Visit to a start-up that sprays greenhouse tomatoes as a service. It needs a driverless sprayer that runs on the heating pipes between the rows, so that nobody walks in the mist. Ten growers are waiting. The first machines must work this season, and details will change once they have run. After that they expect 40 a year.

**Site.** Two 50 mm pipes at 550 mm centres, level, their ends lying on a concrete path 2.4 m wide. Free width between the plants is 950 mm. The pipe supports bear 500 kg in all. Pipes are often wet, and pesticide mist settles everywhere.

**Work**
- Carries 200 L (200 kg) of mix, stirred, and the tank must drain completely between products.
- Sprays both sides from 0.8 to 1.8 m above the pipes, with the aim set by hand. One fill lasts at least 25 minutes. The spray circuit must stand 12 bar.
- Travels at 0.8 m/s or more in the row, there and back.
- Works three hours without mains, at 400 W on average, with no exhaust.

**Handling**
- One person takes the full machine from row to row across the path, and can turn it there. What they push on must stand 300 N.
- A dead machine must roll out of the row by hand.
- It stops by itself for a person ahead or behind. Emergency stops to ISO 13850 are in reach at both ends.

**Maker.** A sheet-metal and welding workshop with a small machine shop. No moulds or press dies can be made for this job, and two fitters assemble everything, so units should be wired and plumbed on the bench where possible.

The designer's answer:

**What 410 kg on wet pipes means**

I estimate 210 kg empty, so 410 kg or 4,020 N full. The tank sits toward the rear, so about 60% rests on the rear axle: 2,410 N, or 1,210 N a wheel. The front axle drives and has 40%. On wet pipe I allow a friction of only 0.12, which gives 0.12 × 0.4 × 4,020 = 193 N of grip. Rolling at 2% needs about 80 N. That works because the pipes are level. A 5% slope would add 200 N and the wheels would slip.

**Where 200 litres can go**

A flat tank in the base would sit lowest. At 700 × 200 mm it would be 1.43 m long, fill the whole base, push batteries, pump and drive upward, and need its own mould. I take a stock blow-moulded drum, 610 across and 900 long, lying along the machine on two saddles. Its outlet is a sump at the lowest point. The three-way cock sits 125 mm below that, so the tank empties by gravity. The centre of mass comes to about 620 mm above the pipes, by estimate. With 275 mm to either pipe, it tips at about 24 degrees.

**From pipe to concrete without a step**

Each axle end carries two wheels side by side: a flanged rail wheel with a 120 mm tread, and outside it a 220 mm floor wheel. The radii differ by the 50 mm of the pipe, so the floor wheel meets the path just as the tread leaves the pipe's end. The rail wheels are PA6, turned from cast rod, which is gentle on the pipes. Low wet grip is the price.

The axles are 25 mm 42CrMo4. The worst load is on the path, where the floor wheel stands 142 mm outside the bearing: 1,210 N × 142 mm = 172 N m. At the sprocket's keyseat (about 1,250 mm³) that is 137 MPa. In the row the lever is 75 mm and the stress 73 MPa.

**Sideways to the next row**

Dragging the floor wheels sideways would take about 0.5 × 4,020 = 2,000 N, so the machine must stand on other wheels. Four loaded corner wheels would roll sideways but scrub when turned: about 500 N m, against some 240 N m from 300 N on the push bar. So two pivot wheels under the middle line, their axles in line, carry everything. Four corner wheels stand 4 mm higher and only steady it.

The wheels swing down on two cross shafts joined by a tie rod. They touch after 51 degrees with a lever of 75 mm. That is 302 N m, and I lay the lift out for 325. A hand lever would need 1.08 m at 300 N, which has no place in a row. A self-locking 4,500 N actuator on a 106 mm arm needs 3,100 N. Its 150 mm of stroke takes 11 seconds and lifts the machine 19.5 mm.

The rear shaft, a 30 × 4 S355 tube, sees most. As its wheel touches, bending is 2,180 N × 400 mm / 4 = 218 N m, and about 90 N m sideways from the actuator's push. With 325 N m of torsion that is about 200 MPa.

**Travel drive**

A 400 W servo motor gives 2.5 N m at 1,500 rpm. Through a 1:10 worm and a 1:1 chain, at 0.78 efficiency, the axle gets 19 N m at 150 rpm: 317 N at the tread and 0.94 m/s. That is more than the wet pipe can take. A hollow-shaft reducer on the axle would save the chain, but every reducer change would then mean drawing the axle. Here the gearmotor bolts to a slotted plate between two cross tubes, and the slots tension the chain. A 1:10 worm does not lock, so the motor has a spring brake. A pull knob behind the console opens it by cable for a dead machine.

**Three hours of current**

The job is 400 W × 3 h = 1,200 Wh. Lead-acid used to half its depth needs 2,400 Wh, about 70 kg, or four blocks of 17 kg to lift out from below knee height. Four LiFePO4 batteries hold 4 × 12.8 V × 40 Ah = 2,048 Wh, weigh 5.2 kg each, and finish a shift at 59% discharge. They are linked on the bench in a drawer that pulls out through the right side.

**Spray**

Five nozzles on each lance, 270 mm apart, stand 0.70 to 1.78 m above the pipes, with one more at each tip at about 2.0 m. Lances turn 45 degrees each way in clamps, and the nozzles swivel in ball seats. Twelve nozzles at 0.6 L/min take 7.2 L/min at 5 bar. The pump gives 12, and the rest returns through a jet along the tank's floor and stirs it. Valves, gauge and regulator share one milled acetal manifold.

**Stopping for people**

A scanner looks out of each end. From 0.94 m/s with one axle braking on wet pipe, the machine stands after about 1.1 m. The stop field reaches 1.36 m beyond the bumper. Contact edges at both ends are the last resort. Ultrasonic sensors 312 mm ahead of the wheels find the pipe ends. Stop buttons sit on the console, both front deck corners and behind the tank.

**Made by laser, brake and welder**

The frame is 40 × 40 × 2 tube, sawn, drilled in a jig and MIG welded. Covers, console, plinth and tray are mostly 1.5 and 2 mm sheet, laser cut and bent to an inside radius of one thickness. A change after the first season is then a new cutting file. Oversize holes under thick washers take up 2 mm of weld scatter. Lathe and mill make axles, hubs, rail wheels and manifold. Tank, lid, axle bearings, drive, lift actuator, pump, valves, screen and switches are bought.

**Wires forward, hoses aft**

Most cables from the rear run in a duct along the left uprights and rise into the console through split entry frames, plugs on. Hoses stay at the tank's end. The electrical plate is wired on the bench, hangs on keyhole studs and, with the hood off, lifts out after two nuts.

**Assembly and service**

The order is frame, axles, gearmotor, duct and pump, lift, battery drawer, covers, console, plinth and tray, lances, tank, hoses. The pump comes out through the deck hatch and a window in the plinth.

**Check against the brief**

The model that follows does not yet have the changes asked for below, and it can't be released until all are in.

- Pipes at 550 mm centres: met, the treads reach from 260 to 308 mm off the middle.
- Pesticide mist: to be tested.
- Width 950 mm: met, 833 over the bumpers.
- Turning on a 2.4 m path: met for the machine, whose corners sweep a circle of about 1.95 m; room for the person pushing is to be tested.
- 500 kg: met on the estimate of 410; to be weighed.
- 200 L, stirred and fully drained: capacity (about 230 L to the brim) and fall met; stirring, and what stays on the drum's level floor, to be tested.
- 0.8 to 1.8 m spray height: met by nozzle position; leaf cover to be tested.
- 25 minutes a fill: met, 200 / 7.2 = 28.
- 12 bar: to be tested.
- 0.8 m/s: met, 0.94 with the way clear; it slows to 0.25 for the last 2 m of a row, and the buyer must be asked about that.
- Three hours at 400 W: met, and at 73% discharge when the cells have aged to 80%.
- One person moving it: about 80 N to roll by estimate; to be tested. Missed for stopping it once it rolls.
- 300 N on the bar: met for the posts and arms; all of it on one gives 300 × 311 mm = 93 N m, and a sideways push adds 300 × 185 mm = 56 N m of twist: 136 MPa of S355's 355, and 173 of S235's 235 in the 8 mm arm. The thin tray and plinth under them are to be tested.
- Rolling out dead: the brake opens by hand; the push against the worm is to be tested. The knob is 1.1 m in from the rear bumper, out of reach when that end faces the path, so a second one is needed there.
- Stopping for people: field longer than the stop on paper; to be tested on wet pipe. Missed for a person lying down, whom the scanners look over.
- Stops at both ends: met, 0.89 m up on the console and 0.83 m behind the tank. The deck's two, at 0.46 m, lie below the 0.6 m that ISO 13850 recommends and must be raised. The deck's orange paint is not the yellow ground that ISO 13850 asks for, so a yellow plate 56 mm across lies under the collar of each deck button.
- No moulds or press dies: met, made parts are cut, bent, welded or machined, and moulded ones are stock.
- This season, then 40 a year with two fitters: not shown; delivery times and hours per machine have to be worked out.

Weak spots, the first three open until changed:
- Raised on its pivot wheels the machine has no brake. A button by the push bar sets it down, which takes about 4.5 seconds. That is too slow if 410 kg rolls toward someone, so both pivot wheels must get spring brakes, held open by a grip on the push bar. How their cables follow the swinging forks has to be worked out.
- The contact edge has only 16 mm of hollow. At 0.08 m/s the stop takes about 15, on guessed grip and without the travel that closes the switch, so a deeper profile or a slower creep has to be worked out. At full speed the scanners must do the work.
- The bumpers on the battery doors have no switch, and nothing senses below the edge. Both scanners must move down into the end beams; the height that catches a lying body and still clears the pipes has to be worked out.
- It does not steer under power.

design.py (build123d, millimetres) builds the pieces and their assembly, and ends with product, the parts list, where each made piece names the folder of its shop programs. Its other words: bodies: what moves as one, the first standing still; joins: how the copies of a body hold; joints: a tree, each at 0 in the pose drawn; stops: copies that meet at the end of a range; loops: pins that close a linkage; couples: gears, screws, belts and cables; rolls: how it runs on the floor; cables: drawn only; order: each copy with the way it comes from, and how far; show: about six seconds of the product at work; along: threaded on before the wire is fixed; carries: the load of its use; yearly: how many are made in a year; spec: the ratings, loads, sizes and flows of such a product; drives: what moves each axis; tools: tool points with their payload; unit: two parts of one bought reducer or screw. Part 1 of 5:

FILE: design.py
"""Pipe-rail greenhouse spraying robot. z up from the concrete path, x across the rails, the console toward -y."""

import functools
import math

from build123d import *


# ---------------------------------------------------------------- sizes
# Base and its covers
BASE_W, BASE_Z, DECK_Z = 770, 140, 425
BASE_L = 1600
SLOPE_RUN, SLOPE_DEG = 200, 20
SHELL_T, PANEL_T, CORNER_GAP = 2, 1.5, 0.5
SEAM_Z = 274  # the shell meets the end beam behind the bumper
FLANGE, LIP, SCREW_IN = 30, 20, 17  # side flanges, stiffening lips, screws from the outer face
DECK_SCREWS_Y, BEAM_SCREWS_Z, NOSE_SCREW_Z = (-540, -270, 270, 540), (165, 232), 302
PANEL_HOLE, DECK_HOLE = 10, 12  # under thick washers, each takes up 2 mm either way of the weldments' scatter
HATCH_W, HATCH_Y, HATCH_R, COLLAR_H = 260, (250, 510), 15, 20  # under the plinth; the pump lifts straight through it
BAY_WINDOW, BAY_DOOR, BAY_Z, BAY_SCREWS = (416, 222), (512, 242), 277, (464, 170)  # the battery door in each side panel
VENTS_Y, VENT_COUNT, VENT_PITCH, VENT_Z, VENT = (-360, 360), 7, 20, 345, (60, 6)  # air for motor, pump and batteries
POCKET_W, POCKET_Y, POCKET_Z = 140, (-742, -596), 360
SCANNER_Y, SCANNER_SCREWS, SCANNER_LEAD = -690, 44, 16
DECK_STOP, STOP_GROUND_D = (350, -480), 56  # the yellow ground ends short of the deck's bend
RELEASE_AT, RELEASE_PULL = (240, -285), 9  # the brake's release knob, behind the console
BUMPER_Z, BUMPER_H, BUMPER_OUT = 262, 28, 30
TRACK_H, TRACK_D, TRACK_WALL, TRACK_BARB, TRACK_SHORT = 25, 7, 1.5, 0.7, 20
END_TRACK_X, SIDE_TRACK_SCREWS, EDGE_LEAD_X, EDGE_LEAD_D, TRACK_LEAD_D = (-320, 0, 320), (-180, 0, 180), 100, 8, 12
SIDE_TRACK_PITCH, BUMPER_GAP = 524, 4  # three lengths on each side, the middle one on the battery door
HALF_L, INNER_X = BASE_L / 2, BASE_W / 2 - PANEL_T
DECK_Y = HALF_L - SLOPE_RUN
NOSE_Z = DECK_Z - SLOPE_RUN * math.tan(math.radians(SLOPE_DEG))

# Running gear
GAUGE, PIPE_D = 550, 50  # heating pipe, 50 mm
AXLE_Y, AXLE_D, AXLE_FIT = 450, 25, 0.04
TREAD_D, RIM_D, RIM_T, RAIL_WHEEL_W = 120, 150, 8, 70
FLOOR_WHEEL_D, FLOOR_WHEEL_W, FLOOR_HUB_L = TREAD_D + 2 * PIPE_D, 40, 60  # the treads meet the pipes' ends on the path without a step
HUB_D, HUB_FIT, HUB_L, HUB_FLANGE_D, HUB_FLANGE_T, HUB_PCD, HUB_SCREWS, HUB_TAP_DEPTH = 45, 0.05, 80, 85, 8, 68, 4, 20
BLOCK_H, BLOCK_BOLTS, BLOCK_FOOT, RING_OUT, RING_IN = 36.5, 105, 15, 14.3, 19.8  # pillow block UCP205
SPACER_D, CAP_D, CAP_T, AXLE_TAP_DEPTH = 32, 40, 4, 20
KEY_25, KEY_18, KEY_14 = (8, 7, 4, 3.3), (6, 6, 3.5, 2.8), (5, 5, 3, 2.3)  # DIN 6885: width, height, depth in shaft, in hub
WHEEL_KEY_L, SPROCKET_KEY_L, MOTOR_KEY_L = 125, 25, 20
AXLE_Z = FLOOR_WHEEL_D / 2
HUB_X = (GAUGE - RAIL_WHEEL_W) / 2 - HUB_FLANGE_T
AXLE_END = HUB_X + HUB_L + FLOOR_HUB_L  # the cap seats on the axle; the bearing is slid up to its spacer, then locked
WHEEL_KEY_X = HUB_X + (HUB_L + FLOOR_HUB_L) / 2 - 2

# Welded frame
TUBE, TUBE_WALL, TUBE_R = 40, 2, 4
SILL_X, PAD_T, PLATE_T, THIN_PLATE_T = 200, 12, 8, 4
CROSS_Y, UPRIGHT_Y = (-540, -235, 235, 470), (-570, -235, 235, 570)
LUG_X, CONSOLE_BOLTS_Y, PLINTH_BOLTS_Y = SILL_X - TUBE, (-520, -370), (-160, 170, 500)
END_PLATE_W, END_PLATE_Z, BEAM_STUDS, BEAM_STUD_Z = 50, (150, 269), 24, 257
SILL_BOTTOM = AXLE_Z + BLOCK_H + PAD_T
SILL_Z, SILL_TOP, RAIL_Z = SILL_BOTTOM + TUBE / 2, SILL_BOTTOM + TUBE, DECK_Z - SHELL_T - TUBE / 2
SILL_END, SILL_IN = HALF_L - SHELL_T - PLATE_T, SILL_X - TUBE / 2
MOTOR_BAY, PUMP_BAY = [(b - a - TUBE, (a + b) / 2) for a, b in (CROSS_Y[:2], CROSS_Y[2:])]  # between two cross tubes: length, middle

# Travel drive
CHAIN_PITCH, ROLLER_D, TEETH, CHAIN_SPAN = 12.7, 8.5, 18, 15  # ISO 606 08B-1; the span in pitches
CHAIN_X, TOOTH_W, SPROCKET_L, SPROCKET_HUB_D = 155, 7.2, 28, 56
WORM_RATIO, WORM_OFFSET, REDUCER_H, REDUCER_FACE, REDUCER_FEET, OUTPUT_D, OUTPUT_END = 10, 40, 50, 70, (56, 70), 18, 82
MOTOR_W, MOTOR_L, MOTOR_PCD, MOTOR_SHAFT_D, MOTOR_PLUGS = 80, 180, 90, 14, (45, 105, 155)
MOTOR_PLATE_W, TENSION, MOTOR_WINDOW = 90, 12, (50, 110)
GUARD_R, GUARD_DEPTH, GUARD_SCREWS, GUARD_HOLE = 54, 54, (80, 102), 34
GUARD_LIP, GUARD_LIP_SPAN, COVER_SCREWS, COVER_SCREW_R = 15, (0, 125), (12, 112), 63
PITCH_R, CHAIN_C = CHAIN_PITCH / 2 / math.sin(math.pi / TEETH), CHAIN_SPAN * CHAIN_PITCH
OUTPUT_Z = SILL_TOP + REDUCER_H
CHAIN_DEG = math.degrees(math.asin((OUTPUT_Z - AXLE_Z) / CHAIN_C))
OUTPUT_Y = -AXLE_Y + CHAIN_C * math.cos(math.radians(CHAIN_DEG))
SPROCKET_X = CHAIN_X + (TOOTH_W - SPROCKET_L) / 2
REDUCER_X = CHAIN_X + TOOTH_W / 2 - OUTPUT_END
BRAKE_PIVOT, BRAKE_ARM, SHEATH_LUG = 128, 63, 95  # the release yoke: its pivot and the cable's lug behind the motor's flange
SENSOR_Y, SENSOR_Z, SENSOR_SHELF_Z, SENSOR_SLOTS, BRACKET_T = 762, 142, 150, 24, 3  # 312 ahead of the wheels, and inside the covers

# Transfer lift
LIFT_Y, LIFT_SHAFT_D, LIFT_SHAFT_WALL, LIFT_SWING = (-680, 600), 30, 4, 90
HALF_BLOCK, HALF_BLOCK_SCREWS, HALF_BLOCK_PLAY = (70, 20), 50, 0.3
PAD_SHOULDER, SEAT_PLAY, SLEEVE, BLOCK_COVER_T = (8, 7), 0.1, (6.4, 10), 3  # a shoulder's width and height; a sleeve's bore and outside
# Raised, the robot stands on two pivot wheels under its middle line, whose axles lie in line: it rolls sideways, or turns on the spot.
PIVOT_CRANK, TILT_GAP, PIVOT_FORK_T = 100, 4, 6  # the four corner wheels stand TILT_GAP higher, and only steady it
OVER_CENTRE, LIFT_WHEEL_D, FORK_H, FORK_W, FORK_NOSE, CHEEK_R, CHEEK_REACH = 12, 100, 48, 50, 16, 22, 46
TIE_ARM, TIE_DEG, LINK_ARM, LINK_DEG, ARM_HUB_R = 128, 135, 106, 125, 26
PIN_D, PIN_PLAY, PIN_HEAD, PIN_GROOVE, PIN_TAIL, EYE_R, ROD_W, ROD_GAP = 12, 0.3, (18, 3), (9, 1.15), 4, 14, 25, 0.5
ARM_X, ACTUATOR_X, ACTUATOR_Z, CLEVIS_W = 170, 140, 280, 28  # tie rod on the left, actuator on the right
LIFT_Z, LIFT_CRANK = SILL_BOTTOM - PLATE_T - HALF_BLOCK[1], PIVOT_CRANK - TILT_GAP
FORK_X = SILL_X + TUBE / 2 + 1 + THIN_PLATE_T + FORK_W / 2  # the forks' cheeks locate the shaft between its blocks
ROD_X = ARM_X - PLATE_T - ROD_GAP
ACTUATOR_Y = CROSS_Y[2]
ACTUATOR_L, ACTUATOR_OUT = (math.hypot(LIFT_Y[1] + LINK_ARM * math.cos(a) - ACTUATOR_Y, LIFT_Z + LINK_ARM * math.sin(a) - ACTUATOR_Z)
                            for a in (math.radians(LINK_DEG), math.radians(LINK_DEG - LIFT_SWING)))
LIFT_STROKE = ACTUATOR_OUT - ACTUATOR_L

# Batteries, pump and cable duct
BATTERY, BATTERY_GAP, BATTERY_PLAY, BATTERY_POLES = (130, 195, 160), 10, 2, (40, 70)  # LiFePO4 12.8 V 40 Ah in a BCI group U1 case
HOLDER_W, HOLDER_LIP, HOLDER_GAP, HOLDER_PAD, HOLDER_STUDS, HOLDER_STUD_RISE = 200, 12, 4, (10, 6), 150, 22
HANDLES_Z, FUSE_Z, PLUG_Z, FUSE_SCREWS = (300, 260), 300, 340, 80  # the left handle clears the tie rod
DRAWER_T, DRAWER_RIM, DRAWER_H, DRAWER_PLAY = 1.5, 34, 177, 1
DRAWER_SILL, DRAWER_TAB, TAB_OUT, DRAWER_PULL = 40, (-98, -48), 8, 395  # a tab at the tail of each end wall runs into a stop's hook
RUNNER_X, RUNNER_Y, RUNNER_RIM, KEEPER_W, KEEPER_SCREWS = (-150, 378), 150, 40, 170, 130
DRAWER_STOP_X, STOP_STUDS_X, STOP_STUD_RISE, HOOK_H, HOOK_PLAY = (280, 375), (300, 360), 25, 20, 1
PUMP_PLATE_W, PUMP_FEET, PUMP_Y, MOUNT_H, MOUNT_STUD, PUMP_PORT = 130, (100, 110), 355, 15, 15, (45, 95, 115)
DUCT_W, DUCT_Z, DUCT_H, DUCT_Y, DUCT_SCREW_Z = 38, 328, (28, 52), (-255, 590), 370
DRAWER_Z, BATTERY_X, SILL_OUT = SILL_TOP + SHELL_T, BATTERY[0] + BATTERY_GAP / 2, SILL_X + TUBE / 2
BATTERY_Z, HOLDER_X, DRAWER_Y = DRAWER_Z + DRAWER_T, BATTERY_X + DRAWER_T, BATTERY[1] + BATTERY_PLAY + DRAWER_T
FRONT_STUDS = [(s * span / 2, z) for span, z in ((HOLDER_STUDS, HANDLES_Z[1]), (FUSE_SCREWS, FUSE_Z), (FUSE_SCREWS, PLUG_Z)) for s in (-1, 1)]
BACK_STUDS, RIM_Y = [(s * HOLDER_STUDS / 2, HANDLES_Z[0]) for s in (-1, 1)], DRAWER_Y + DRAWER_PLAY
PUMP_Z = SILL_TOP - TUBE_R + MOUNT_H

# Console; its own origin is the middle of its front foot
CONSOLE_Y, CONSOLE_W, CONSOLE_H, KNEE_Z, HOOD_LIP = -596, 520, 575, 375, 42
CONSOLE_D, CASE_T, DOOR_T, SEAT_W = 280, 1.5, 3, 19
GASKET_T, GASKET_GAP, STRIP_W, HOOD_SPACER = 3, 2, 16, (4.3, 9)  # closed-cell EPDM foam, squeezed by a third
FACE_MID, SCREEN, SCREEN_CUT, SCREEN_DEPTH = 140, (328, 216), (316, 204), 45
HOOD_PLAY, HOOD_REAR_LIP, HOOD_SKIRT, LAP_STRIPS_Z = 0.5, 25, 14, (362, 561)
WELL_X, WELL, WELL_DEPTH = 205, (66, 206), 35
WELL_RAMP = 42  # a well's lower wall falls 3 degrees to the outside, so that it drains
BUTTONS_AT, METER_AT, STOP_AT, CONTROL_HOLE, METER_HOLE = (-50, 11, 72), 55, -22, 22.3, 45.3
LIP_SCREW, FACE_SCREW = (243, 346), (249, 264)
CLAMP_L, CLAMP_SCREWS, SCREEN_CLAMP_T, JACK_SCREWS, JACK_L = 170, (150, 170), 4, (150, 213), 50
DOOR_Y, DOOR_Z, DOOR_LAP, HINGE_D, HINGE_L, HINGES_Z, LOCK_AT = (31, 231), (70, 320), 14, 10, 60, (115, 275), (52, 195)
ENTRY, ENTRY_CUT, ENTRY_SCREWS, ENTRY_AT, ENTRY_PITCH, ENTRY_BORE = (147, 58, 17), (112, 42), (130, 32), (76, 150), 21, 14  # two split frames
ENTRY_WINDOW, WEEP, WEEP_D, LEAD_COUNT, LEAD_PITCH = (296, 104), (76, 193), 6, 20, 15
DECK_RELIEF = (260, 200)  # the console's floor covers it
BOARD_PLATE_W, BOARD_PLATE_Z, BOARD_PLATE_RISE, PLATE_STUDS = 430, (85, 480), 16, (228, (115, 455))
KEYHOLE, KEYHOLE_DROP, HANGER_HEAD = 12, 14, (10, 2)  # the plate hangs on two headed studs, and lifts out wired
DIN_RAILS_Z, DIN_RAIL_L, DIN_SCREWS = (140, 265), 420, 360  # IEC 60715 rail, 35 x 7.5
BOARD, BOARD_HOLES, BOARD_AT, BOARD_T, STANDOFF_H = (160, 100), (150, 90), (70, 415), 1.6, 10
BOARD_PLUGS = {"supply": (-61, -1), "stops": (-46, -1), "left valve": (-31, -1), "right valve": (-16, -1), "float": (-1, -1), "front rail": (17, -1), "rear rail": (37, -1),
               "pump": (56, -1), "buttons": (-50, 1), "screen": (-15, 1), "drive": (50, 1)}  # x, lower or upper edge
PLUG_IN = 10  # a header's pins from the board's edge
DRIVE_AT, DRIVE_HOLES, DRIVE_PLUGS = (-110, 415), 138, {"encoder": -42, "brake": -14, "motor": 14, "supply": 42}
LOW_RAIL, HIGH_RAIL = DIN_RAILS_Z
DIN_UNITS = {"Safety relay": ([(-165, HIGH_RAIL)], 90, 100, 110), "Converter": ([(-103, HIGH_RAIL)], 32, 125, 102), "Pump relay": ([(52, HIGH_RAIL)], 18, 80, 70),
             "Contactor": ([(84, HIGH_RAIL), (131, HIGH_RAIL)], 45, 80, 85), "Fuse block": ([(182, HIGH_RAIL)], 54, 80, 65),
             "Motion monitor": ([(-185, LOW_RAIL)], 45, 100, 110)}  # place of each, width, height, depth
MODE_AT = (50, 290)  # the key switch in the left wall, in reach from the front
ENTRY_HOLES = [((k // 2 - 2) * ENTRY_PITCH, (k % 2 - 0.5) * ENTRY_PITCH) for k in range(LEAD_COUNT // 2)]
ENTRIES = [(s * ENTRY_AT[0] + x, ENTRY_AT[1] + y) for s in (-1, 1) for x, y in ENTRY_HOLES]
CONSOLE_FRONT, CONSOLE_REAR = CASE_T + GASKET_GAP, CONSOLE_D - CASE_T - GASKET_GAP  # the walls stand a gasket inside the hood's lips
DOOR_X = CONSOLE_W / 2 + GASKET_GAP
HINGE_X, HINGE_Y = CONSOLE_W / 2 + HINGE_D / 2 + 0.5, DOOR_Y[1] + DOOR_LAP + HINGE_D / 2 + 1

# Plinth, tray and tank
TRAY_W, TRAY_Z, TRAY_H, TRAY_FRONT = 760, 641, 85, -300
TRAY_REAR, TRAY_SCREWS = 600, (195, (-175, 170, 515))
PLINTH_W, PLINTH_L, PLINTH_Y, PLINTH_FOOT, PLINTH_HEAD = 440, 760, 170, 80, 42
ACCESS, ACCESS_AT, ACCESS_COVER, ACCESS_SCREWS = (270, 145), (200, 87.5), (324, 165), (298, (-57.5, 27.5))  # a window in each side; its screws lie under the tray's rim
FOOT_NOTCH, WEEP_NOTCH, WEEPS_X = (250, 50), (30, 8), 80  # the foot is cut back between its bolts, and the end walls drain the floor
SWITCH_Z, SWITCH_HOLE, SWITCH_SCREWS, GROMMETS_X, GROMMET_Z, GROMMET_HOLE = 490, 52, 48, (-115, -45, 45, 115), 485, 32
TANK_D, TANK_Z, TANK_Y = 610, 960, 170
TANK_L, TANK_WALL, TANK_FLANK, TANK_BLEND, TANK_EDGE_R = 900, 4, 14, 6, 11
CROWN_R, CROWN_DROP, KNUCKLE_R = 200, 62, 125
RING_R, RING_DEPTH, RIB_W, RIB_REACH, RIB_RISE = (98, 180), 10, 56, 200, 8
SPOUT_D, SPOUT_R, SPOUT_END = 60, 252, TANK_L / 2 + 4
FRONT_BOSS_D, WEB_T, WEB_DROP = 48, 10, 46
BAND_Y, BAND_RISE, BAND_FLANK = 160, 6, 20  # the straps lie on either side of a raised band
SUMP_D, SUMP_Z, SUMP_HOLE = 120, 345, 150  # at the lowest point, through a grommet in the tray
COLLAR_D, COLLAR_Z, NECK_D, NECK_Z, NECK_PITCH = 280, 321, 236, 363, 6
BEAD_D, BEAD_Z, BEAD_H = 292, 306, 8
LID_D, LID_H, LID_DISH = 256, 44, (196, 5)
LID_RIBS, LID_RIB_D, LID_RIB_RISE = 36, 6, 1.5
LID_TOP, LID_GASKET_T, VENT_D = 4, 4, 8
NECK_BORE, SIEVE_D, PORT_D, FLOAT_R = 210, 200, 32, 165
STRAP_W, STRAP_T, STRAP_Y, STRAP_END, STUD_L, STUD_LAP = 30, 1.5, 200, 680, 120, 30
STRAP_BEAM, STRAP_BEAM_L = (30, 1.5, 3), 660  # square tube under the tray: side, wall, corner
SADDLE, SADDLE_Y, BAND_W, LINER_T = (450, 100), 247, 106, 3
PLINTH_H = TRAY_Z - SHELL_T - DECK_Z
STRAP_R = TANK_D / 2 - BAND_RISE
SADDLE_R = STRAP_R + LINER_T + PANEL_T
SADDLE_HALF = math.degrees(math.asin(SADDLE[0] / 2 / SADDLE_R))
STUD_X, STRAPS_Y, SADDLES_Y = STRAP_R + STRAP_T + 4, [TANK_Y + s * STRAP_Y for s in (-1, 1)], [TANK_Y + s * SADDLE_Y for s in (-1, 1)]
LID_Z = TANK_Z + NECK_Z + 0.7 * LID_GASKET_T + LID_TOP  # the foam gasket is squeezed 30%

# Liquid circuit
G14, G12, G34 = (13.16, 1.337), (20.96, 1.814), (26.44, 1.814)  # ISO 228 pipe threads: major diameter, pitch
STUD_END = {G14: 12, G12: 14, G34: 16}  # ISO 1179-3 stud ends: each is turned to point its way, and locked by its nut over an O-ring
STUD_NECK, NECK_SPAN = {G14: 11, G12: 18.5, G34: 24}, (-4.5, 1)  # the ring lies on a plain neck between the stud's two threads, behind a back-up ring
CORD, GLAND, GLAND_DEPTH, GLAND_LEAD, BACK_UP_T = 2.5, 2, 4, 0.5, 1  # between neck and recess the cord is squeezed by a fifth
RECESS = {size: neck + 2 * GLAND for size, neck in STUD_NECK.items()}
PORT_NUT, PORT_NUT_H, PORT_NECK = {G14: (19, 21), G12: (27, 31), G34: (32, 36)}, 6, 7  # flats, collar
PORT_DEPTH = {size: length + 2 for size, length in STUD_END.items()}
MANIFOLD, MANIFOLD_BORE, MANIFOLD_Z, MANIFOLD_SCREWS = (150, 40, 60), 12, 590, (50, 20)
INLET_X, REGULATOR_X, GAUGE_X, VALVE_L = 45, -45, 25, 80
FILTER_X, FILTER_Y, FILTER_SCREWS, FILTER_FOOT_Z, FILTER_HEAD = -215, 710, 36, (574, 622), 22
COCK_X, STOP_BOX, STOP_BOX_L, BOX_BUTTON_Y = 172, (68, 56), 106, -48
BRACKET_W, BRACKET_NOSE, BRACKET_FOOT, GUSSET_TOE = 60, 16, 14, 8  # a gusset's narrow toe passes the right lance's hose
DRAIN_TAIL, DRAIN_COLLAR, DRAIN_THREAD_L, CLIP_REACH = (20, 60), (26, 4), 12, 20  # the drain hose's capped end is parked in a clip on the push bar's arm
MANIFOLD_Y, OUTLET_Z = TRAY_REAR + MANIFOLD[1] / 2, TANK_Z - SPOUT_R

# Booms
BOOM_X, POST_D, POST_WALL, POST_TOP = 310, 25, 2, 1515
POST_Y, POST_FOOT, POST_SCREWS, POST_FOOT_SHIFT = 575, (76, 70), (52, 46), -15
POST_BOTTOM, CORNER_Z, CORNER_REACH = 557, 561, (190, 440)  # the post runs through the tray into a corner plate
LANCE_D, LANCE_WALL, LANCE_BOTTOM, LANCE_KNEE, LANCE_BEND_R, LANCE_BEND, LANCE_TIP = 12, 1.5, 700, 2042, 24, 55, 20
LANCE_OFFSET, LANCE_SWING, LANCE_POSE = 45, 45, 45
NOZZLE_TOP, NOZZLE_PITCH, SIDE_NOZZLES, NOZZLE_TILT = 1825, 270, 5, 45
NOZZLE_THREAD, NOZZLE_THREAD_L, BOSS_D, BOSS_X, BOSS_BORE, NOZZLE_BALL, NOZZLE_SEAT = (10, 1), 8, 14, (2, 19), 4, 10, 8  # ISO 9974 stud end
TIP_BOSS_L, TIP_SPIGOT = 14, (8.7, 4)  # the tip's nozzle seals on a faced boss like the others
CLAMPS_Z, CLAMP_W, CLAMP_H, CLAMP_GAP, CLAMP_CAP, CAP_SCREWS = (880, 1370), 34, 15, 1, 10.5, 22
STOP_DISC, STOP_PIN, STOP_PIN_R, CAP_TAP_DEPTH = (38, 3), (4, 12), 13, 12
BAR_D, BAR_Y, BAR_Z, BAR_ARM_W, BAR_TAP_DEPTH, CLIP_Y = 22, 760, 960, 30, 18, 670  # the push bar behind the tank
NOZZLES_Z = [NOZZLE_TOP - k * NOZZLE_PITCH for k in range(SIDE_NOZZLES)]

# Holes
CLEAR = {3: 3.4, 4: 4.5, 4.2: 4.5, 4.8: 5.2, 5: 5.5, 6: 6.6, 8: 9, 10: 10.5, 12: 13.5}
PILOT = {4.2: 3.3, 4.8: 3.8}  # for tapping screws
CLINCH = {4: (5.4, 7.9, 2), 6: (8.7, 11, 4)}  # shank, body, height
STANDOFF_D = 4.2

X, Y, Z = Vector(1, 0, 0), Vector(0, 1, 0), Vector(0, 0, 1)
BOTH, CUT, ON_BASE = (-1, 1), Mode.SUBTRACT, (Align.CENTER, Align.CENTER, Align.MIN)


# ---------------------------------------------------------------- features
def facing(origin, way, x_dir=None):
    """A place whose z axis points along way."""
    way = Vector(way).normalized()
    return Plane(origin, x_dir=x_dir or (X if abs(way.X) < 0.5 else Y), z_dir=way).location


def polar(r, degrees):
    return r * math.cos(math.radians(degrees)), r * math.sin(math.radians(degrees))


def corners(w, h, x=0, y=0):
    return [(x + i * w / 2, y + j * h / 2) for i in BOTH for j in BOTH]


def block(xs, ys, zs, mode=Mode.ADD):
    """A box between these limits; one number is a width about 0."""
    spans = [(-s / 2, s / 2) if isinstance(s, (int, float)) else s for s in (xs, ys, zs)]
    with Locations(tuple(sum(s) / 2 for s in spans)):
        Box(*(abs(b - a) for a, b in spans), mode=mode)


def boss(d, length, *starts, way=Z, mode=Mode.ADD):
    """A cylinder from each start, along way."""
    with Locations(*(facing(p, way) for p in starts or [(0, 0, 0)])):
        Cylinder(d / 2, length, align=ON_BASE, mode=mode)


def holes(d, depth, *starts, way=Z):
    boss(d, depth, *starts, way=way, mode=CUT)


def outline(points, plane=Plane.XY, radii=()):
    """A polygon on a plane; radii rounds its corners, in the order of the points."""
    with BuildSketch() as sketch:
        Polygon(*points, align=None)
        for point, r in zip(points, radii):
            if r:
                fillet(sketch.vertices().sort_by_distance((*point, 0))[0], r)
    face = sketch.face()
    return plane * (face if face.normal_at().Z > 0 else -face)


def slab(w, h, r, plane=Plane.XY, at=(0, 0)):
    """A rectangle with round corners on a plane."""
    with BuildSketch(plane) as sketch:
        with Locations(at):
            RectangleRounded(w, h, r)
    return sketch.sketch


def slots(length, width, centres, plane=Plane.XY, rotation=0):
    with BuildSketch(plane) as sketch:
        with Locations(*centres):
            SlotOverall(length, width, rotation=rotation)
    return sketch.sketch


def curved_slot(r, start, sweep, width, plane=Plane.XY):
    with BuildSketch(plane) as sketch:
        with BuildLine():
            CenterArc((0, 0), r + width / 2, start, sweep)
            CenterArc(polar(r, start + sweep), width / 2, start + sweep, 180)
            CenterArc((0, 0), r - width / 2, start + sweep, -sweep)
            CenterArc(polar(r, start), width / 2, start + 180, 180)
        make_face()
    return sketch.sketch


def hexagon(across_flats, z=0):
    with BuildSketch(Plane.XY.offset(z)) as sketch:
        RegularPolygon(across_flats / 2, 6, major_radius=False)
    return sketch.sketch


def arm(r_hub, r_eye, length, degrees, plane=Plane.YZ):
    """The outline round a hub at the origin and an eye."""
    lean = math.degrees(math.acos((r_hub - r_eye) / length))
    with BuildSketch(plane) as sketch:
        with BuildLine():
            eye = CenterArc(polar(length, degrees), r_eye, degrees - lean, 2 * lean)
            hub = CenterArc((0, 0), r_hub, degrees + lean, 360 - 2 * lean)
            Line(eye @ 1, hub @ 0)
            Line(hub @ 1, eye @ 0)
        make_face()
    return sketch.sketch


def turned(*points, radii=()):
    """Half a section, as (radius, z), to revolve about z."""
    return outline(points, Plane.XZ, radii)


def bent(points, t, plane):
    """The section of a sheet that lies left of a line, with an inside radius of one thickness."""
    line = [Vector(p) for p in points]
    ways = [(b - a).normalized() for a, b in zip(line, line[1:])]
    lefts = [Z.cross(w) for w in ways]
    mitres = [lefts[0], *((a + b) / (1 + a.dot(b)) for a, b in zip(lefts, lefts[1:])), lefts[-1]]
    other = [tuple(p + m * t)[:2] for p, m in zip(line, mitres)]
    radii = [0, *(2 * t if a.cross(b).Z > 0 else t for a, b in zip(ways, ways[1:])), 0]
    return outline([*points, *other[::-1]], plane, [*radii, *(r and 3 * t - r for r in radii[::-1])])


def flange(a, b, out, down, t, leg, wider=0):
    """A square bend on the edge a-b of a sheet's outer face. leg: its depth, or its corners as (way from a, depth); wider closes a box's corners."""
    a, b, out, down = (Vector(v) for v in (a, b, out, down))
    length, along = (b - a).length, (b - a).normalized()
    if isinstance(leg, (int, float)):
        leg = [(-wider, 2 * t), (-wider, leg), (length + wider, leg), (length + wider, 2 * t)] if wider else [(0, leg), (length, leg)]
    ends = [] if wider else [(length, 2 * t), (0, 2 * t)]
    with BuildPart() as part:
        with BuildSketch(Plane(a + down * 2 * t, x_dir=out, z_dir=down.cross(out))):
            Circle(2 * t)
            Circle(t, mode=CUT)
            Rectangle(2 * t, 2 * t, align=Align.MIN, mode=Mode.INTERSECT)
        extrude(amount=length, dir=along)
        extrude(outline([*leg, *ends], Plane(a + out * t, x_dir=along, z_dir=along.cross(down))), amount=t, dir=out)
    return part.part


def pan(w, l, depth, t, down):
    """A sheet of w x l over all, its outer face on z = 0, with four flanges and closed corners."""
    x, y = w / 2 - 2 * t, l / 2 - 2 * t
    block(2 * x, 2 * y, (0, down.Z * t))
    for s in BOTH:
        add(flange((-x, s * y, 0), (x, s * y, 0), Y * s, down, t, depth, wider=2 * t))
        add(flange((s * x, -y, 0), (s * x, y, 0), X * s, down, t, depth, wider=t - CORNER_GAP))


def keyway(d, key, span):
    """The bore and keyway of a hub about z; the key lies toward +x."""
    holes(d, span[1] - span[0], (0, 0, span[0]))
    block((0, d / 2 + key[3]), key[0], span, CUT)


def keyseat(d, key, length, *middles):
    """Round-ended seats in a shaft about z, toward +x."""
    extrude(slots(length, key[0], [(0, z) for z in middles], Plane.YZ.offset(d / 2 - key[2]), 90), amount=d, mode=CUT)


def slope_z(y):
    """The height of the shell's outer face."""
    return DECK_Z - max(abs(y) - DECK_Y, 0) * math.tan(math.radians(SLOPE_DEG))


FACE = Plane((0, 0, KNEE_Z), x_dir=X, z_dir=(0, -1, 1))  # the console's sloped face, y running up it
NOSE = Plane((0, -DECK_Y, DECK_Z), x_dir=X, z_dir=(0, *polar(1, 90 + SLOPE_DEG)))  # the front slope, y running up it
ALONG_SLOPE = 1 / math.cos(math.radians(SLOPE_DEG))


# ---------------------------------------------------------------- frame
def square_tube(length, plane, side=TUBE, wall=TUBE_WALL, r=TUBE_R):
    extrude(slab(side, side, r, plane), amount=length / 2, both=True)
    extrude(slab(side - 2 * wall, side - 2 * wall, r - wall, plane), amount=length / 2, both=True, mode=CUT)


def guard_screws():
    """On the chain's centre line, as (y, z)."""
    return [(-AXLE_Y + polar(u, CHAIN_DEG)[0], AXLE_Z + polar(u, CHAIN_DEG)[1]) for u in GUARD_SCREWS]


def sill(side):
    """Holes underneath clear the bolts' tips and vent the tube."""
    square_tube(2 * SILL_END, Plane.XZ)
    holes(14, TUBE_WALL, *((0, s * AXLE_Y + k * BLOCK_BOLTS / 2, -TUBE / 2) for s in BOTH for k in BOTH))
    holes(8, TUBE_WALL, *((0, y + k * HALF_BLOCK_SCREWS / 2, -TUBE / 2) for y in LIFT_Y for k in BOTH))
    holes(PILOT[4.8], TUBE_WALL, *((side * TUBE / 2, s * KEEPER_SCREWS / 2, 0) for s in BOTH), way=X * -side)


def make_left_sill():
    with BuildPart() as part:
        sill(-1)
    return part.part


def make_right_sill():
    with BuildPart() as part:
        sill(1)
        holes(PILOT[4.2], TUBE_WALL, *((-TUBE / 2, y, z - SILL_Z) for y, z in guard_screws()), way=X)
        holes(PILOT[4.8], TUBE_WALL, *((TUBE / 2, s * SENSOR_Y + k * SENSOR_SLOTS / 2, 0) for s in BOTH for k in BOTH), way=-X)
    return part.part


def make_top_rail():
    with BuildPart() as part:
        square_tube(2 * UPRIGHT_Y[-1] + TUBE, Plane.XZ)
    return part.part


def make_cross_tube():
    """The hole underneath vents and drains it."""
    with BuildPart() as part:
        square_tube(2 * SILL_IN, Plane.YZ)
        holes(8, TUBE_WALL, (0, 0, -TUBE / 2))
    return part.part


UPRIGHT_L = RAIL_Z - SILL_Z - TUBE


def make_upright():
    """The hole vents it, and takes a screw of the cable duct."""
    with BuildPart() as part:
        square_tube(UPRIGHT_L, Plane.XY)
        holes(PILOT[4.2], TUBE_WALL, (-TUBE / 2, 0, DUCT_SCREW_Z - SILL_TOP - UPRIGHT_L / 2), way=X)
    return part.part


def make_bearing_pad():
    with BuildPart() as part:
        extrude(slab(TUBE, BLOCK_BOLTS + 40, 4), amount=PAD_T)
        holes(12, PAD_T, *((0, s * BLOCK_BOLTS / 2, 0) for s in BOTH))
    return part.part


def make_lift_pad():
    """A bearing sits between its shoulders, which take the actuator's thrust."""
    wide, high = PAD_SHOULDER
    with BuildPart() as part:
        block(TUBE, HALF_BLOCK[0] + 2 * wide, (-high, PLATE_T))
        block(TUBE, HALF_BLOCK[0] + SEAT_PLAY, (-high, 0), CUT)
        holes(6, PLATE_T, *((0, s * HALF_BLOCK_SCREWS / 2, 0) for s in BOTH))
    return part.part


def make_deck_lug():
    with BuildPart() as part:
        extrude(slab(TUBE, TUBE, 2), amount=PLATE_T)
        holes(8, PLATE_T)
    return part.part


def make_end_plate():
    with BuildPart() as part:
        extrude(slab(END_PLATE_W, END_PLATE_Z[1] - END_PLATE_Z[0], 4, at=(0, sum(END_PLATE_Z) / 2 - SILL_Z)), amount=PLATE_T)
        holes(8, PLATE_T, *((s * BEAM_STUDS / 2, BEAM_STUD_Z - SILL_Z) for s in BOTH))
    return part.part


def make_motor_plate():
    """The reducer slides in the slots to tension the chain."""
    with BuildPart() as part:
        extrude(slab(MOTOR_PLATE_W, MOTOR_BAY[0], 4), amount=PLATE_T)
        extrude(slots(CLEAR[8] + TENSION, CLEAR[8], corners(*REDUCER_FEET, y=OUTPUT_Y - MOTOR_BAY[1]), rotation=90), amount=PLATE_T, mode=CUT)
        extrude(slab(*MOTOR_WINDOW, 12, at=(0, -MOTOR_WINDOW[1] / 2)), amount=PLATE_T, mode=CUT)
    return part.part


def make_pump_plate():
    with BuildPart() as part:
        extrude(slab(PUMP_PLATE_W, PUMP_BAY[0], 4), amount=THIN_PLATE_T)
        extrude(slab(60, 140, 10), amount=THIN_PLATE_T, mode=CUT)
        holes(CLEAR[6], THIN_PLATE_T, *corners(*PUMP_FEET, y=PUMP_Y - PUMP_BAY[1]))
    return part.part


def make_actuator_lug():
    """About its eye. It stands on one cross tube and reaches to the next, which takes its moment."""
    r, top, foot = EYE_R + 2, SILL_TOP - ACTUATOR_Z, SILL_BOTTOM + TUBE_R - ACTUATOR_Z
    near, far = TUBE / 2, CROSS_Y[3] - TUBE / 2 - ACTUATOR_Y
    points = [(-r, r), (-r, top), (near, top), (near, foot), (far, foot), (far, top - TUBE_R), (70, top + 10), (r, top + 42), (r, r)]
    with BuildPart() as part:
        extrude(outline(points, Plane.YZ, (r - 1, 0, 0, 0, 0, 0, 30, 10, r - 1)), amount=PLATE_T / 2, both=True)
        holes(PIN_D + PIN_PLAY, PLATE_T, (-PLATE_T / 2, 0, 0), way=X)
    return part.part


# ---------------------------------------------------------------- running gear
def make_axle():
    """Both axles are alike; the idler's sprocket seat stays empty."""
    r = (AXLE_D - AXLE_FIT) / 2
    with BuildPart() as part:
        revolve(turned((0, -AXLE_END), (r - 1, -AXLE_END), (r, 1 - AXLE_END), (r, AXLE_END - 1), (r - 1, AXLE_END), (0, AXLE_END)))
        for s in BOTH:
            holes(8, AXLE_TAP_DEPTH, (0, 0, s * AXLE_END), way=Z * -s)
            holes(6.8, AXLE_TAP_DEPTH + 4, (0, 0, s * AXLE_END), way=Z * -s)
        keyseat(AXLE_D, KEY_25, WHEEL_KEY_L, -WHEEL_KEY_X, WHEEL_KEY_X)
        keyseat(AXLE_D, KEY_25, SPROCKET_KEY_L, SPROCKET_X)
    return part.part


def hub_screws(z=0):
    return [(*polar(HUB_PCD / 2, 360 * (k + 0.5) / HUB_SCREWS), z) for k in range(HUB_SCREWS)]


HUB_ROOT_R = 1


def make_wheel_hub():
    r, big, bore = (HUB_D - HUB_FIT) / 2, HUB_FLANGE_D / 2, AXLE_D / 2
    with BuildPart() as part:
        revolve(turned((bore + 0.5, 0), (big - 0.5, 0), (big, 0.5), (big, HUB_FLANGE_T), (r, HUB_FLANGE_T), (r, HUB_L - 1), (r - 1, HUB_L),
                       (bore + 0.5, HUB_L), (bore, HUB_L - 0.5), (bore, 0.5), radii=(0, 0, 0, 0, HUB_ROOT_R)))
        keyway(AXLE_D, KEY_25, (0, HUB_L))
        holes(CLEAR[6], HUB_FLANGE_T, *hub_screws())
    return part.part


RIM_SLOPE, RIM_ROOT_R = 12, 2


def make_rail_wheel():
    """The flange runs inside the pipe; its cone steers the robot on from 15 mm off line."""
    r, rim, bore = TREAD_D / 2, RIM_D / 2, HUB_D / 2
    with BuildPart() as part:
        revolve(turned((bore + 1, 0), (rim - 1, 0), (rim, 1), (rim, RIM_T), (r, RIM_T + RIM_SLOPE), (r, RAIL_WHEEL_W - 2), (r - 2, RAIL_WHEEL_W),
                       (bore + 1, RAIL_WHEEL_W), (bore, RAIL_WHEEL_W - 1), (bore, 1), radii=(0, 0, 0, 0, RIM_ROOT_R)))
        holes(6, HUB_TAP_DEPTH, *hub_screws())
        holes(5, HUB_TAP_DEPTH + 3, *hub_screws())
    return part.part


SPACER_L, SPACER_WALL = HUB_X - SILL_X - RING_OUT, 3


def make_axle_spacer():
    with BuildPart() as part:
        boss(SPACER_D, SPACER_L)
        holes(SPACER_D - 2 * SPACER_WALL, SPACER_L)
    return part.part


def make_axle_cap():
    with BuildPart() as part:
        boss(CAP_D, CAP_T)
        holes(CLEAR[8], CAP_T)
    return part.part


def guard_corners(r):
    """x runs from the axle to the reducer. Square at the top, with room to tension the chain; three facets below."""
    a, top = r * math.tan(math.radians(22.5)), CHAIN_C + r + TENSION / 3
    return [(-a, -r), (top, -r), (top, r), (-a, r), (-r, a), (-r, -a)]


def make_chain_guard():
    """A pan round chain and sprockets; its back lies on the sill, its open corners drain it."""
    t, wall = PANEL_T, GUARD_DEPTH - 2 * PANEL_T
    rim = guard_corners(GUARD_R - 2 * t)
    with BuildPart() as part:
        extrude(outline(rim), amount=t)
        for a, b in zip(rim, rim[1:] + rim[:1]):
            way = (Vector(b) - Vector(a)).normalized()
            add(flange(Vector(a) + way * t, Vector(b) - way * t, way.cross(Z), Z, t, wall))
        for s in BOTH:
            add(flange(*((u, s * (GUARD_R - t), wall) for u in GUARD_LIP_SPAN), Z, Y * s, t, GUARD_LIP + t))
            holes(PILOT[4.2], t, *((u, s * COVER_SCREW_R, GUARD_DEPTH) for u in COVER_SCREWS), way=-Z)
        holes(GUARD_HOLE, t)
        holes(CLEAR[4.2], t, *((u, 0) for u in GUARD_SCREWS))
    return part.part


def make_guard_cover():
    """Two of them meet on the chain's centre line, so that either comes off past the shafts."""
    _, _, top, shoulder, low, _ = guard_corners(GUARD_R)
    (u0, u1), lip, seam = GUARD_LIP_SPAN, GUARD_R + GUARD_LIP, CORNER_GAP
    points = [(top[0], seam), top, (u1, GUARD_R), (u1, lip), (u0, lip), (u0, GUARD_R), shoulder, low, (low[0], seam)]
    with BuildPart() as part:
        extrude(outline(points, radii=(0, 3, 3, 3, 3, 3, 3, 3)), amount=SHELL_T)
        holes(GUARD_HOLE, SHELL_T, (0, 0), (CHAIN_C, 0))
        holes(CLEAR[4.2], SHELL_T, *((u, COVER_SCREW_R) for u in COVER_SCREWS))
    return part.part


def make_sensor_bracket():
    """Hangs on the sill's outer face, under the nose; the sensor slides across to suit the gauge."""
    t, reach, drop = BRACKET_T, GAUGE / 2 - SILL_X - TUBE / 2, SILL_Z - SENSOR_SHELF_Z
    with BuildPart() as part:
        extrude(bent([(0, 15), (0, -drop), (reach + 25, -drop)], t, Plane.XZ), amount=22, both=True)
        extrude(slots(28, 18.5, [(reach, 0)], Plane.XY.offset(-drop)), amount=t, mode=CUT)
        holes(CLEAR[4.8], t, *((0, s * SENSOR_SLOTS / 2, 0) for s in BOTH), way=X)
    return part.part


# ---------------------------------------------------------------- transfer lift
LIFT_SHAFT_END = FORK_X + FORK_W / 2 + THIN_PLATE_T + 4


def make_lift_shaft():
    with BuildPart() as part:
        boss(LIFT_SHAFT_D, 2 * LIFT_SHAFT_END, (-LIFT_SHAFT_END, 0, 0), way=X)
        holes(LIFT_SHAFT_D - 2 * LIFT_SHAFT_WALL, 2 * LIFT_SHAFT_END, (-LIFT_SHAFT_END, 0, 0), way=X)
    return part.part


def fork(t, crank):
    """About the shaft's axis. The wheel stands off the crank's line and passes over centre, so that the raised robot barely loads the actuator."""
    web, half, tip = LIFT_SHAFT_D / 2, FORK_H / 2, crank + FORK_NOSE
    extrude(bent([(tip, half - OVER_CENTRE), (web, half - OVER_CENTRE), (web, -half - OVER_CENTRE), (tip, -half - OVER_CENTRE)], t, Plane.YZ), amount=FORK_W / 2, both=True)
    holes(CLEAR[10], FORK_H, (0, crank, -half - OVER_CENTRE))


def make_lift_fork():
    with BuildPart() as part:
        fork(THIN_PLATE_T, LIFT_CRANK)
    return part.part


def make_pivot_fork():
    with BuildPart() as part:
        fork(PIVOT_FORK_T, PIVOT_CRANK)
    return part.part


def make_fork_cheek():
    """One on each side boxes the fork's root, and carries its torque into the shaft."""
    t, r, half = THIN_PLATE_T, CHEEK_R, FORK_H / 2
    points = [(-r, -r), (0, -half - OVER_CENTRE), (CHEEK_REACH, -half - OVER_CENTRE), (CHEEK_REACH, half - OVER_CENTRE), (r, r), (-r, r)]
    with BuildPart() as part:
        extrude(outline(points, Plane.YZ, (10, 10, 2, 2, 10, r - 1)), amount=t / 2, both=True)
        holes(LIFT_SHAFT_D + PIN_PLAY, t, (-t / 2, 0, 0), way=X)
    return part.part


def shaft_arm(length, degrees):
    t = PLATE_T
    extrude(arm(ARM_HUB_R, EYE_R, length, degrees), amount=t / 2, both=True)
    holes(PIN_D + PIN_PLAY, t, (-t / 2, *polar(length, degrees)), way=X)
    holes(LIFT_SHAFT_D + PIN_PLAY, t, (-t / 2, 0, 0), way=X)


def make_tie_arm():
    with BuildPart() as part:
        shaft_arm(TIE_ARM, TIE_DEG)
    return part.part


def make_link_arm():
    with BuildPart() as part:
        shaft_arm(LINK_ARM, LINK_DEG)
    return part.part


def make_half_block():
    """Half a plain bearing, its joint face on y = 0. Two steel sleeves dowel the halves together, and carry the screws' pull."""
    with BuildPart() as part:
        block(HALF_BLOCK[0], (0, HALF_BLOCK[1]), TUBE)
        holes(LIFT_SHAFT_D + HALF_BLOCK_PLAY, TUBE, (0, 0, -TUBE / 2))
        holes(SLEEVE[1] + SEAT_PLAY, HALF_BLOCK[1], *((s * HALF_BLOCK_SCREWS / 2, 0, 0) for s in BOTH), way=Y)
    return part.part


def make_block_cover():
    with BuildPart() as part:
        extrude(slab(TUBE - 4, HALF_BLOCK[0], 4), amount=BLOCK_COVER_T)
        holes(CLEAR[6], BLOCK_COVER_T, *((0, s * HALF_BLOCK_SCREWS / 2, 0) for s in BOTH))
    return part.part


def make_tie_rod():
    length = LIFT_Y[1] - LIFT_Y[0]
    with BuildPart() as part:
        block(PLATE_T, (-EYE_R, length + EYE_R), ROD_W)
        holes(PIN_D + PIN_PLAY, PLATE_T, (-PLATE_T / 2, 0, 0), (-PLATE_T / 2, length, 0), way=X)
    return part.part


def clip_pin(head_d, head_l, grip):
    """From the shoulder at z = 0: a journal, a groove for clip DIN 6799-9 and a chamfered tail."""
    r, groove, end = PIN_D / 2, PIN_GROOVE[0] / 2, grip + PIN_TAIL
    return turned((0, -head_l), (head_d / 2 - 0.5, -head_l), (head_d / 2, 0.5 - head_l), (head_d / 2, 0), (r, 0), (r, grip), (groove, grip),
                  (groove, grip + PIN_GROOVE[1]), (r, grip + PIN_GROOVE[1]), (r, end - 1), (r - 1, end), (0, end))


LIFT_PIN_GRIP, ACTUATOR_PIN_GRIP = 2 * PLATE_T + ROD_GAP + PIN_PLAY, CLEVIS_W + PIN_PLAY


def make_lift_pin():
    with BuildPart() as part:
        revolve(clip_pin(*PIN_HEAD, LIFT_PIN_GRIP))
    return part.part


def make_actuator_pin():
    with BuildPart() as part:
        revolve(clip_pin(*PIN_HEAD, ACTUATOR_PIN_GRIP))
    return part.part

# ---------------------------------------------------------------- battery bay and cable duct
def make_battery_tray():
    """Hooks over both sills; the wide left hook holds it down under the drawn-out pack. The drawer slides between its rims, which run on to the right door."""
    t, x, y = SHELL_T, SILL_OUT - SHELL_T, RIM_Y - SHELL_T
    with BuildPart() as part:
        block(2 * x, 2 * y, (0, t))
        for s, half in zip(BOTH, (y, KEEPER_W / 2)):
            block((0, RUNNER_X[1]), (s * RUNNER_Y, s * y), (0, t))
            add(flange(*((u, s * y, 0) for u in RUNNER_X), Y * s, Z, t, RUNNER_RIM))
            add(flange((s * x, -half, t), (s * x, half, t), X * s, -Z, t, TUBE - 6))
            holes(CLEAR[4.8], t, *((s * SILL_OUT, k * KEEPER_SCREWS / 2, -TUBE / 2) for k in BOTH), way=X * s)
            holes(6, t, *((u, s * RIM_Y, STOP_STUD_RISE) for u in STOP_STUDS_X), way=Y * s)
        extrude(slab(2 * SILL_IN - 20, 2 * RUNNER_Y, 10), amount=t, mode=CUT)
    return part.part


def make_battery_drawer():
    """The four batteries are linked in it on the bench. Its end walls keep the frame off their poles."""
    t, x, y = DRAWER_T, HOLDER_X - 2 * DRAWER_T, DRAWER_Y - 2 * DRAWER_T
    window = DRAWER_H - DRAWER_SILL - 30
    with BuildPart() as part:
        block(2 * x, 2 * y, (0, t))
        for s in BOTH:
            add(flange((-x, s * y, 0), (x, s * y, 0), Y * s, Z, t, DRAWER_H))
            add(flange((s * x, -y, 0), (s * x, y, 0), X * s, Z, t, DRAWER_RIM))
            holes(6, t, *((s * BATTERY_X, k * HOLDER_STUDS / 2, t + HOLDER_STUD_RISE) for k in BOTH), way=X * s)
        extrude(slab(2 * x - 50, window, 8, Plane.XZ, (0, DRAWER_SILL + window / 2)), amount=DRAWER_Y, both=True, mode=CUT)
        for s in BOTH:
            add(flange(*((u, s * (DRAWER_Y - t), DRAWER_SILL) for u in DRAWER_TAB), Z, Y * s, t, TAB_OUT + t))
        holes(80, t, *corners(BATTERY[0] + BATTERY_GAP, BATTERY[1]))
    return part.part


def make_drawer_stop():
    """On a runner's rim. Its hook stops the drawer's tab and holds it down, so that the batteries are lifted out one by one."""
    (near, far), end, low = DRAWER_STOP_X, DRAWER_TAB[1] + DRAWER_PULL, STOP_STUD_RISE - 15
    under = SHELL_T + DRAWER_SILL + 2 * DRAWER_T + HOOK_PLAY
    points = [(near, low), (far, low), (far, under + HOOK_H), (near, under + HOOK_H), (near, under + 7), (near + 15, under), (end, under), (end, RUNNER_RIM), (near, RUNNER_RIM)]
    with BuildPart() as part:
        extrude(outline(points, Plane.XZ, (3, 3, 3, 2, 2, 0, 1, 1, 3)), amount=SHELL_T / 2, both=True)
        holes(CLEAR[6], SHELL_T, *((u, -SHELL_T / 2, STOP_STUD_RISE) for u in STOP_STUDS_X), way=Y)
    return part.part


def make_drawer_keeper():
    """Screwed to a sill, it butts against the holder's nuts and takes the tips of their studs; the right one comes off to let the drawer out."""
    t, butt, out, studs = SHELL_T, HOLDER_X + SHELL_T + HEX[6][3], SILL_OUT + SHELL_T, BATTERY_Z + HOLDER_STUD_RISE
    with BuildPart() as part:
        extrude(bent([(butt, studs + 10), (butt, DRAWER_Z), (out, DRAWER_Z), (out, SILL_Z - 14)], t, Plane.XZ), amount=KEEPER_W / 2, both=True)
        holes(CLEAR[4.8], t, *((out, s * KEEPER_SCREWS / 2, SILL_Z) for s in BOTH), way=X)
        holes(CLEAR[6], t, *((butt, s * HOLDER_STUDS / 2, studs) for s in BOTH), way=X)
    return part.part


def make_battery_holder():
    """Shuts one side of the drawer; its padded lip holds two batteries down. Each carries a handle, the right one also fuse and plug."""
    t, top = SHELL_T, BATTERY_Z + BATTERY[2] + HOLDER_GAP
    with BuildPart() as part:
        extrude(bent([(BATTERY_X - HOLDER_LIP, top), (HOLDER_X, top), (HOLDER_X, BATTERY_Z + BATTERY_PLAY)], t, Plane.XZ), amount=HOLDER_W / 2, both=True)
        holes(CLEAR[6], t, *((HOLDER_X, s * HOLDER_STUDS / 2, BATTERY_Z + HOLDER_STUD_RISE) for s in BOTH), way=X)
        holes(6, t, *((HOLDER_X, y, z) for y, z in FRONT_STUDS + BACK_STUDS), way=X)
    return part.part


def make_battery_divider():
    """Takes up the play across the bay."""
    with BuildPart() as part:
        extrude(slab(BATTERY[1] - 40, BATTERY[2] - 40, 5, Plane.YZ, (0, BATTERY[2] / 2)), amount=BATTERY_GAP / 2, both=True)
    return part.part


def make_cable_duct():
    t = PANEL_T
    with BuildPart() as part:
        extrude(bent([(0, DUCT_H[1]), (0, 0), (DUCT_W, 0), (DUCT_W, DUCT_H[0])], t, Plane.XZ.offset(-DUCT_Y[1])), amount=DUCT_Y[1] - DUCT_Y[0])
        holes(CLEAR[4.2], t, *((0, y, DUCT_SCREW_Z - DUCT_Z) for y in UPRIGHT_Y[1:]), way=X)
    return part.part


# ---------------------------------------------------------------- covers of the base
def side_screws():
    """Of one side panel, as (y, z): into the deck, the noses and the end beams."""
    ends = [s * (HALF_L - SCREW_IN) for s in BOTH]
    return [(y, DECK_Z - SCREW_IN) for y in DECK_SCREWS_Y], [(y, NOSE_SCREW_Z) for y in ends], [(y, z) for y in ends for z in BEAM_SCREWS_Z]


SHELL_X, BUTT = INNER_X - 2 * SHELL_T, SHELL_T * math.tan(math.radians(SLOPE_DEG / 2))  # deck and slopes meet with their inner edges
BUTT_CUT = (FLANGE - 2 * SHELL_T) * BUTT / SHELL_T


def make_deck():
    t, y = SHELL_T, DECK_Y - BUTT - CORNER_GAP
    with BuildPart() as part:
        block(2 * SHELL_X, 2 * (DECK_Y - BUTT), (DECK_Z - t, DECK_Z))
        for s in BOTH:
            add(flange((s * SHELL_X, -y, DECK_Z), (s * SHELL_X, y, DECK_Z), X * s, -Z, t, [(BUTT_CUT, FLANGE), (2 * y - BUTT_CUT, FLANGE)]))
        for s in BOTH:
            holes(CLINCH[6][0], t, *((s * INNER_X, u, z) for u, z in side_screws()[0]), way=X * -s)
        top = Plane.XY.offset(DECK_Z)
        holes(DECK_HOLE, t, *((s * LUG_X, u, DECK_Z) for s in BOTH for u in CONSOLE_BOLTS_Y + PLINTH_BOLTS_Y), way=-Z)
        holes(CONTROL_HOLE, t, *((s * DECK_STOP[0], DECK_STOP[1], DECK_Z) for s in BOTH), (*RELEASE_AT, DECK_Z), way=-Z)
        extrude(slab(HATCH_W, HATCH_Y[1] - HATCH_Y[0], HATCH_R, top, (0, sum(HATCH_Y) / 2)), amount=-t, mode=CUT)
        for window in (ENTRY_WINDOW, DECK_RELIEF):
            extrude(slab(*window, 10, top, (0, CONSOLE_Y + ENTRY_AT[1])), amount=-t, mode=CUT)
        for s in BOTH:
            block(POCKET_W, (s * DECK_Y, -s * POCKET_Y[1]), (DECK_Z - t, DECK_Z), CUT)
    return part.part


def make_hatch_collar():
    """Two of them, welded round the hatch, keep what is spilt on the deck out of it"""
    x, y = HATCH_W / 2, (HATCH_Y[1] - HATCH_Y[0]) / 2
    with BuildPart() as part:
        extrude(bent([(0, y), (x, y), (x, -y), (0, -y)], PANEL_T, Plane.XY), amount=COLLAR_H)
    return part.part


def make_nose():
    """A slope and the end face under it, flanged along each side; it lies toward -y. Both ends are alike, and the window is a scanner's."""
    t, (u, v) = SHELL_T, polar(BUTT, SLOPE_DEG)
    line = [(-DECK_Y - u, DECK_Z - v), (-HALF_L, NOSE_Z), (-HALF_L, SEAM_Z), (LIP - HALF_L, SEAM_Z)]
    mitre = math.tan(math.radians(45 - SLOPE_DEG / 2))
    backs, cuts = (CORNER_GAP, 2 * t * mitre + CORNER_GAP, 2 * t), (BUTT_CUT, (FLANGE - 2 * t) * mitre, 0)
    with BuildPart() as part:
        extrude(bent(line, t, Plane.YZ), amount=SHELL_X, both=True)
        for k in (0, 1):
            a, b = Vector(0, *line[k]), Vector(0, *line[k + 1])
            along = (b - a).normalized()
            a, b = a + along * backs[k], b - along * backs[k + 1]
            for s in BOTH:
                add(flange(a + X * s * SHELL_X, b + X * s * SHELL_X, X * s, X.cross(along), t, [(cuts[k], FLANGE), ((b - a).length - cuts[k + 1], FLANGE)]))
        for s in BOTH:
            holes(CLINCH[6][0], t, (s * INNER_X, *side_screws()[1][0]), way=X * -s)
        extrude(slab(POCKET_W, 2 * (-POCKET_Y[0] - DECK_Y) * ALONG_SLOPE, 1, NOSE), amount=-t, mode=CUT)
    return part.part


def make_sensor_pocket():
    """Welded under the scanner's window; its open corners drain it."""
    t, x = SHELL_T, POCKET_W / 2 - SHELL_T
    y0, y1, floor = POCKET_Y[0] + t, POCKET_Y[1] - t, POCKET_Z - t
    under = lambda y: slope_z(y) - t * ALONG_SLOPE - floor
    with BuildPart() as part:
        block(2 * x, (y0, y1), (0, t))
        add(flange((-x, y0, 0), (x, y0, 0), -Y, Z, t, under(y0 - 2 * t), wider=t - CORNER_GAP))
        add(flange((-x, y1, 0), (x, y1, 0), Y, Z, t, under(0), wider=t - CORNER_GAP))
        for s in BOTH:
            add(flange((s * x, y0, 0), (s * x, y1, 0), X * s, Z, t, [(0, under(y0)), (-DECK_Y - y0, under(0)), (y1 - y0, under(0))]))
        holes(CLEAR[4], t, *((s * SCANNER_SCREWS / 2, SCANNER_Y) for s in BOTH))
        holes(12, t, (0, SCANNER_Y + SCANNER_LEAD))
    return part.part


def beam_studs(y=0):
    return [(s * SILL_X + k * BEAM_STUDS / 2, y, BEAM_STUD_Z - BASE_Z) for s in BOTH for k in BOTH]


def make_end_beam():
    """Its outer face on y = 0, its flanges toward +y."""
    t, x, z0, z1 = SHELL_T, INNER_X - 2 * SHELL_T, 2 * SHELL_T, SEAM_Z - BASE_Z - 2 * SHELL_T
    with BuildPart() as part:
        block(2 * x, (0, t), (z0, z1))
        for s, z in zip(BOTH, (z0, z1)):
            add(flange((-x, 0, z), (x, 0, z), Z * s, Y, t, LIP))
            add(flange((s * x, 0, z0), (s * x, 0, z1), X * s, Y, t, FLANGE))
            holes(CLINCH[6][0], t, *((s * INNER_X, SCREW_IN, h - BASE_Z) for h in BEAM_SCREWS_Z), way=X * -s)
        holes(6, t, *beam_studs(), way=Y)
        holes(PILOT[4.2], t, *((u, 0, BUMPER_Z - BASE_Z) for u in END_TRACK_X), way=Y)
        holes(EDGE_LEAD_D, t, (EDGE_LEAD_X, 0, BUMPER_Z - BASE_Z), way=Y)
    return part.part


def make_side_panel():
    """Its outer face on x = 0. It stops short of the shell's round edges; its lip lies between the wheels."""
    t, inset, foot = PANEL_T, SHELL_T, BASE_Z + 2 * PANEL_T
    end, knee, lip = HALF_L - inset, NOSE_Z - inset, AXLE_Y - FLOOR_WHEEL_D / 2 - 15
    with BuildPart() as part:
        extrude(outline([(end, foot), (end, knee), (DECK_Y, DECK_Z - inset), (-DECK_Y, DECK_Z - inset), (-end, knee), (-end, foot)], Plane.YZ, [2] * 6), amount=-t)
        add(flange((0, -lip, foot), (0, lip, foot), -Z, -X, t, LIP))
        holes(PANEL_HOLE, t, *((0, y, z) for some in side_screws() for y, z in some), way=-X)
        holes(PILOT[4.2], t, *((0, s * SIDE_TRACK_PITCH + u, BUMPER_Z) for s in BOTH for u in SIDE_TRACK_SCREWS), way=-X)
        extrude(slab(*BAY_WINDOW, 3, Plane.YZ, (0, BAY_Z)), amount=-t, mode=CUT)
        holes(CLINCH[6][0], t, *((0, y, z) for y, z in corners(*BAY_SCREWS, y=BAY_Z)), way=-X)
        vents = [(y + (k - (VENT_COUNT - 1) / 2) * VENT_PITCH, VENT_Z) for y in VENTS_Y for k in range(VENT_COUNT)]
        extrude(slots(*VENT, vents, Plane.YZ, 90), amount=-t, mode=CUT)
    return part.part


def make_battery_door():
    """It comes off with its own length of bumper"""
    with BuildPart() as part:
        extrude(slab(*BAY_DOOR, 8), amount=PANEL_T)
        holes(CLEAR[6], PANEL_T, *corners(*BAY_SCREWS))
        holes(PILOT[4.2], PANEL_T, *((u, BUMPER_Z - BAY_Z) for u in SIDE_TRACK_SCREWS))
    return part.part
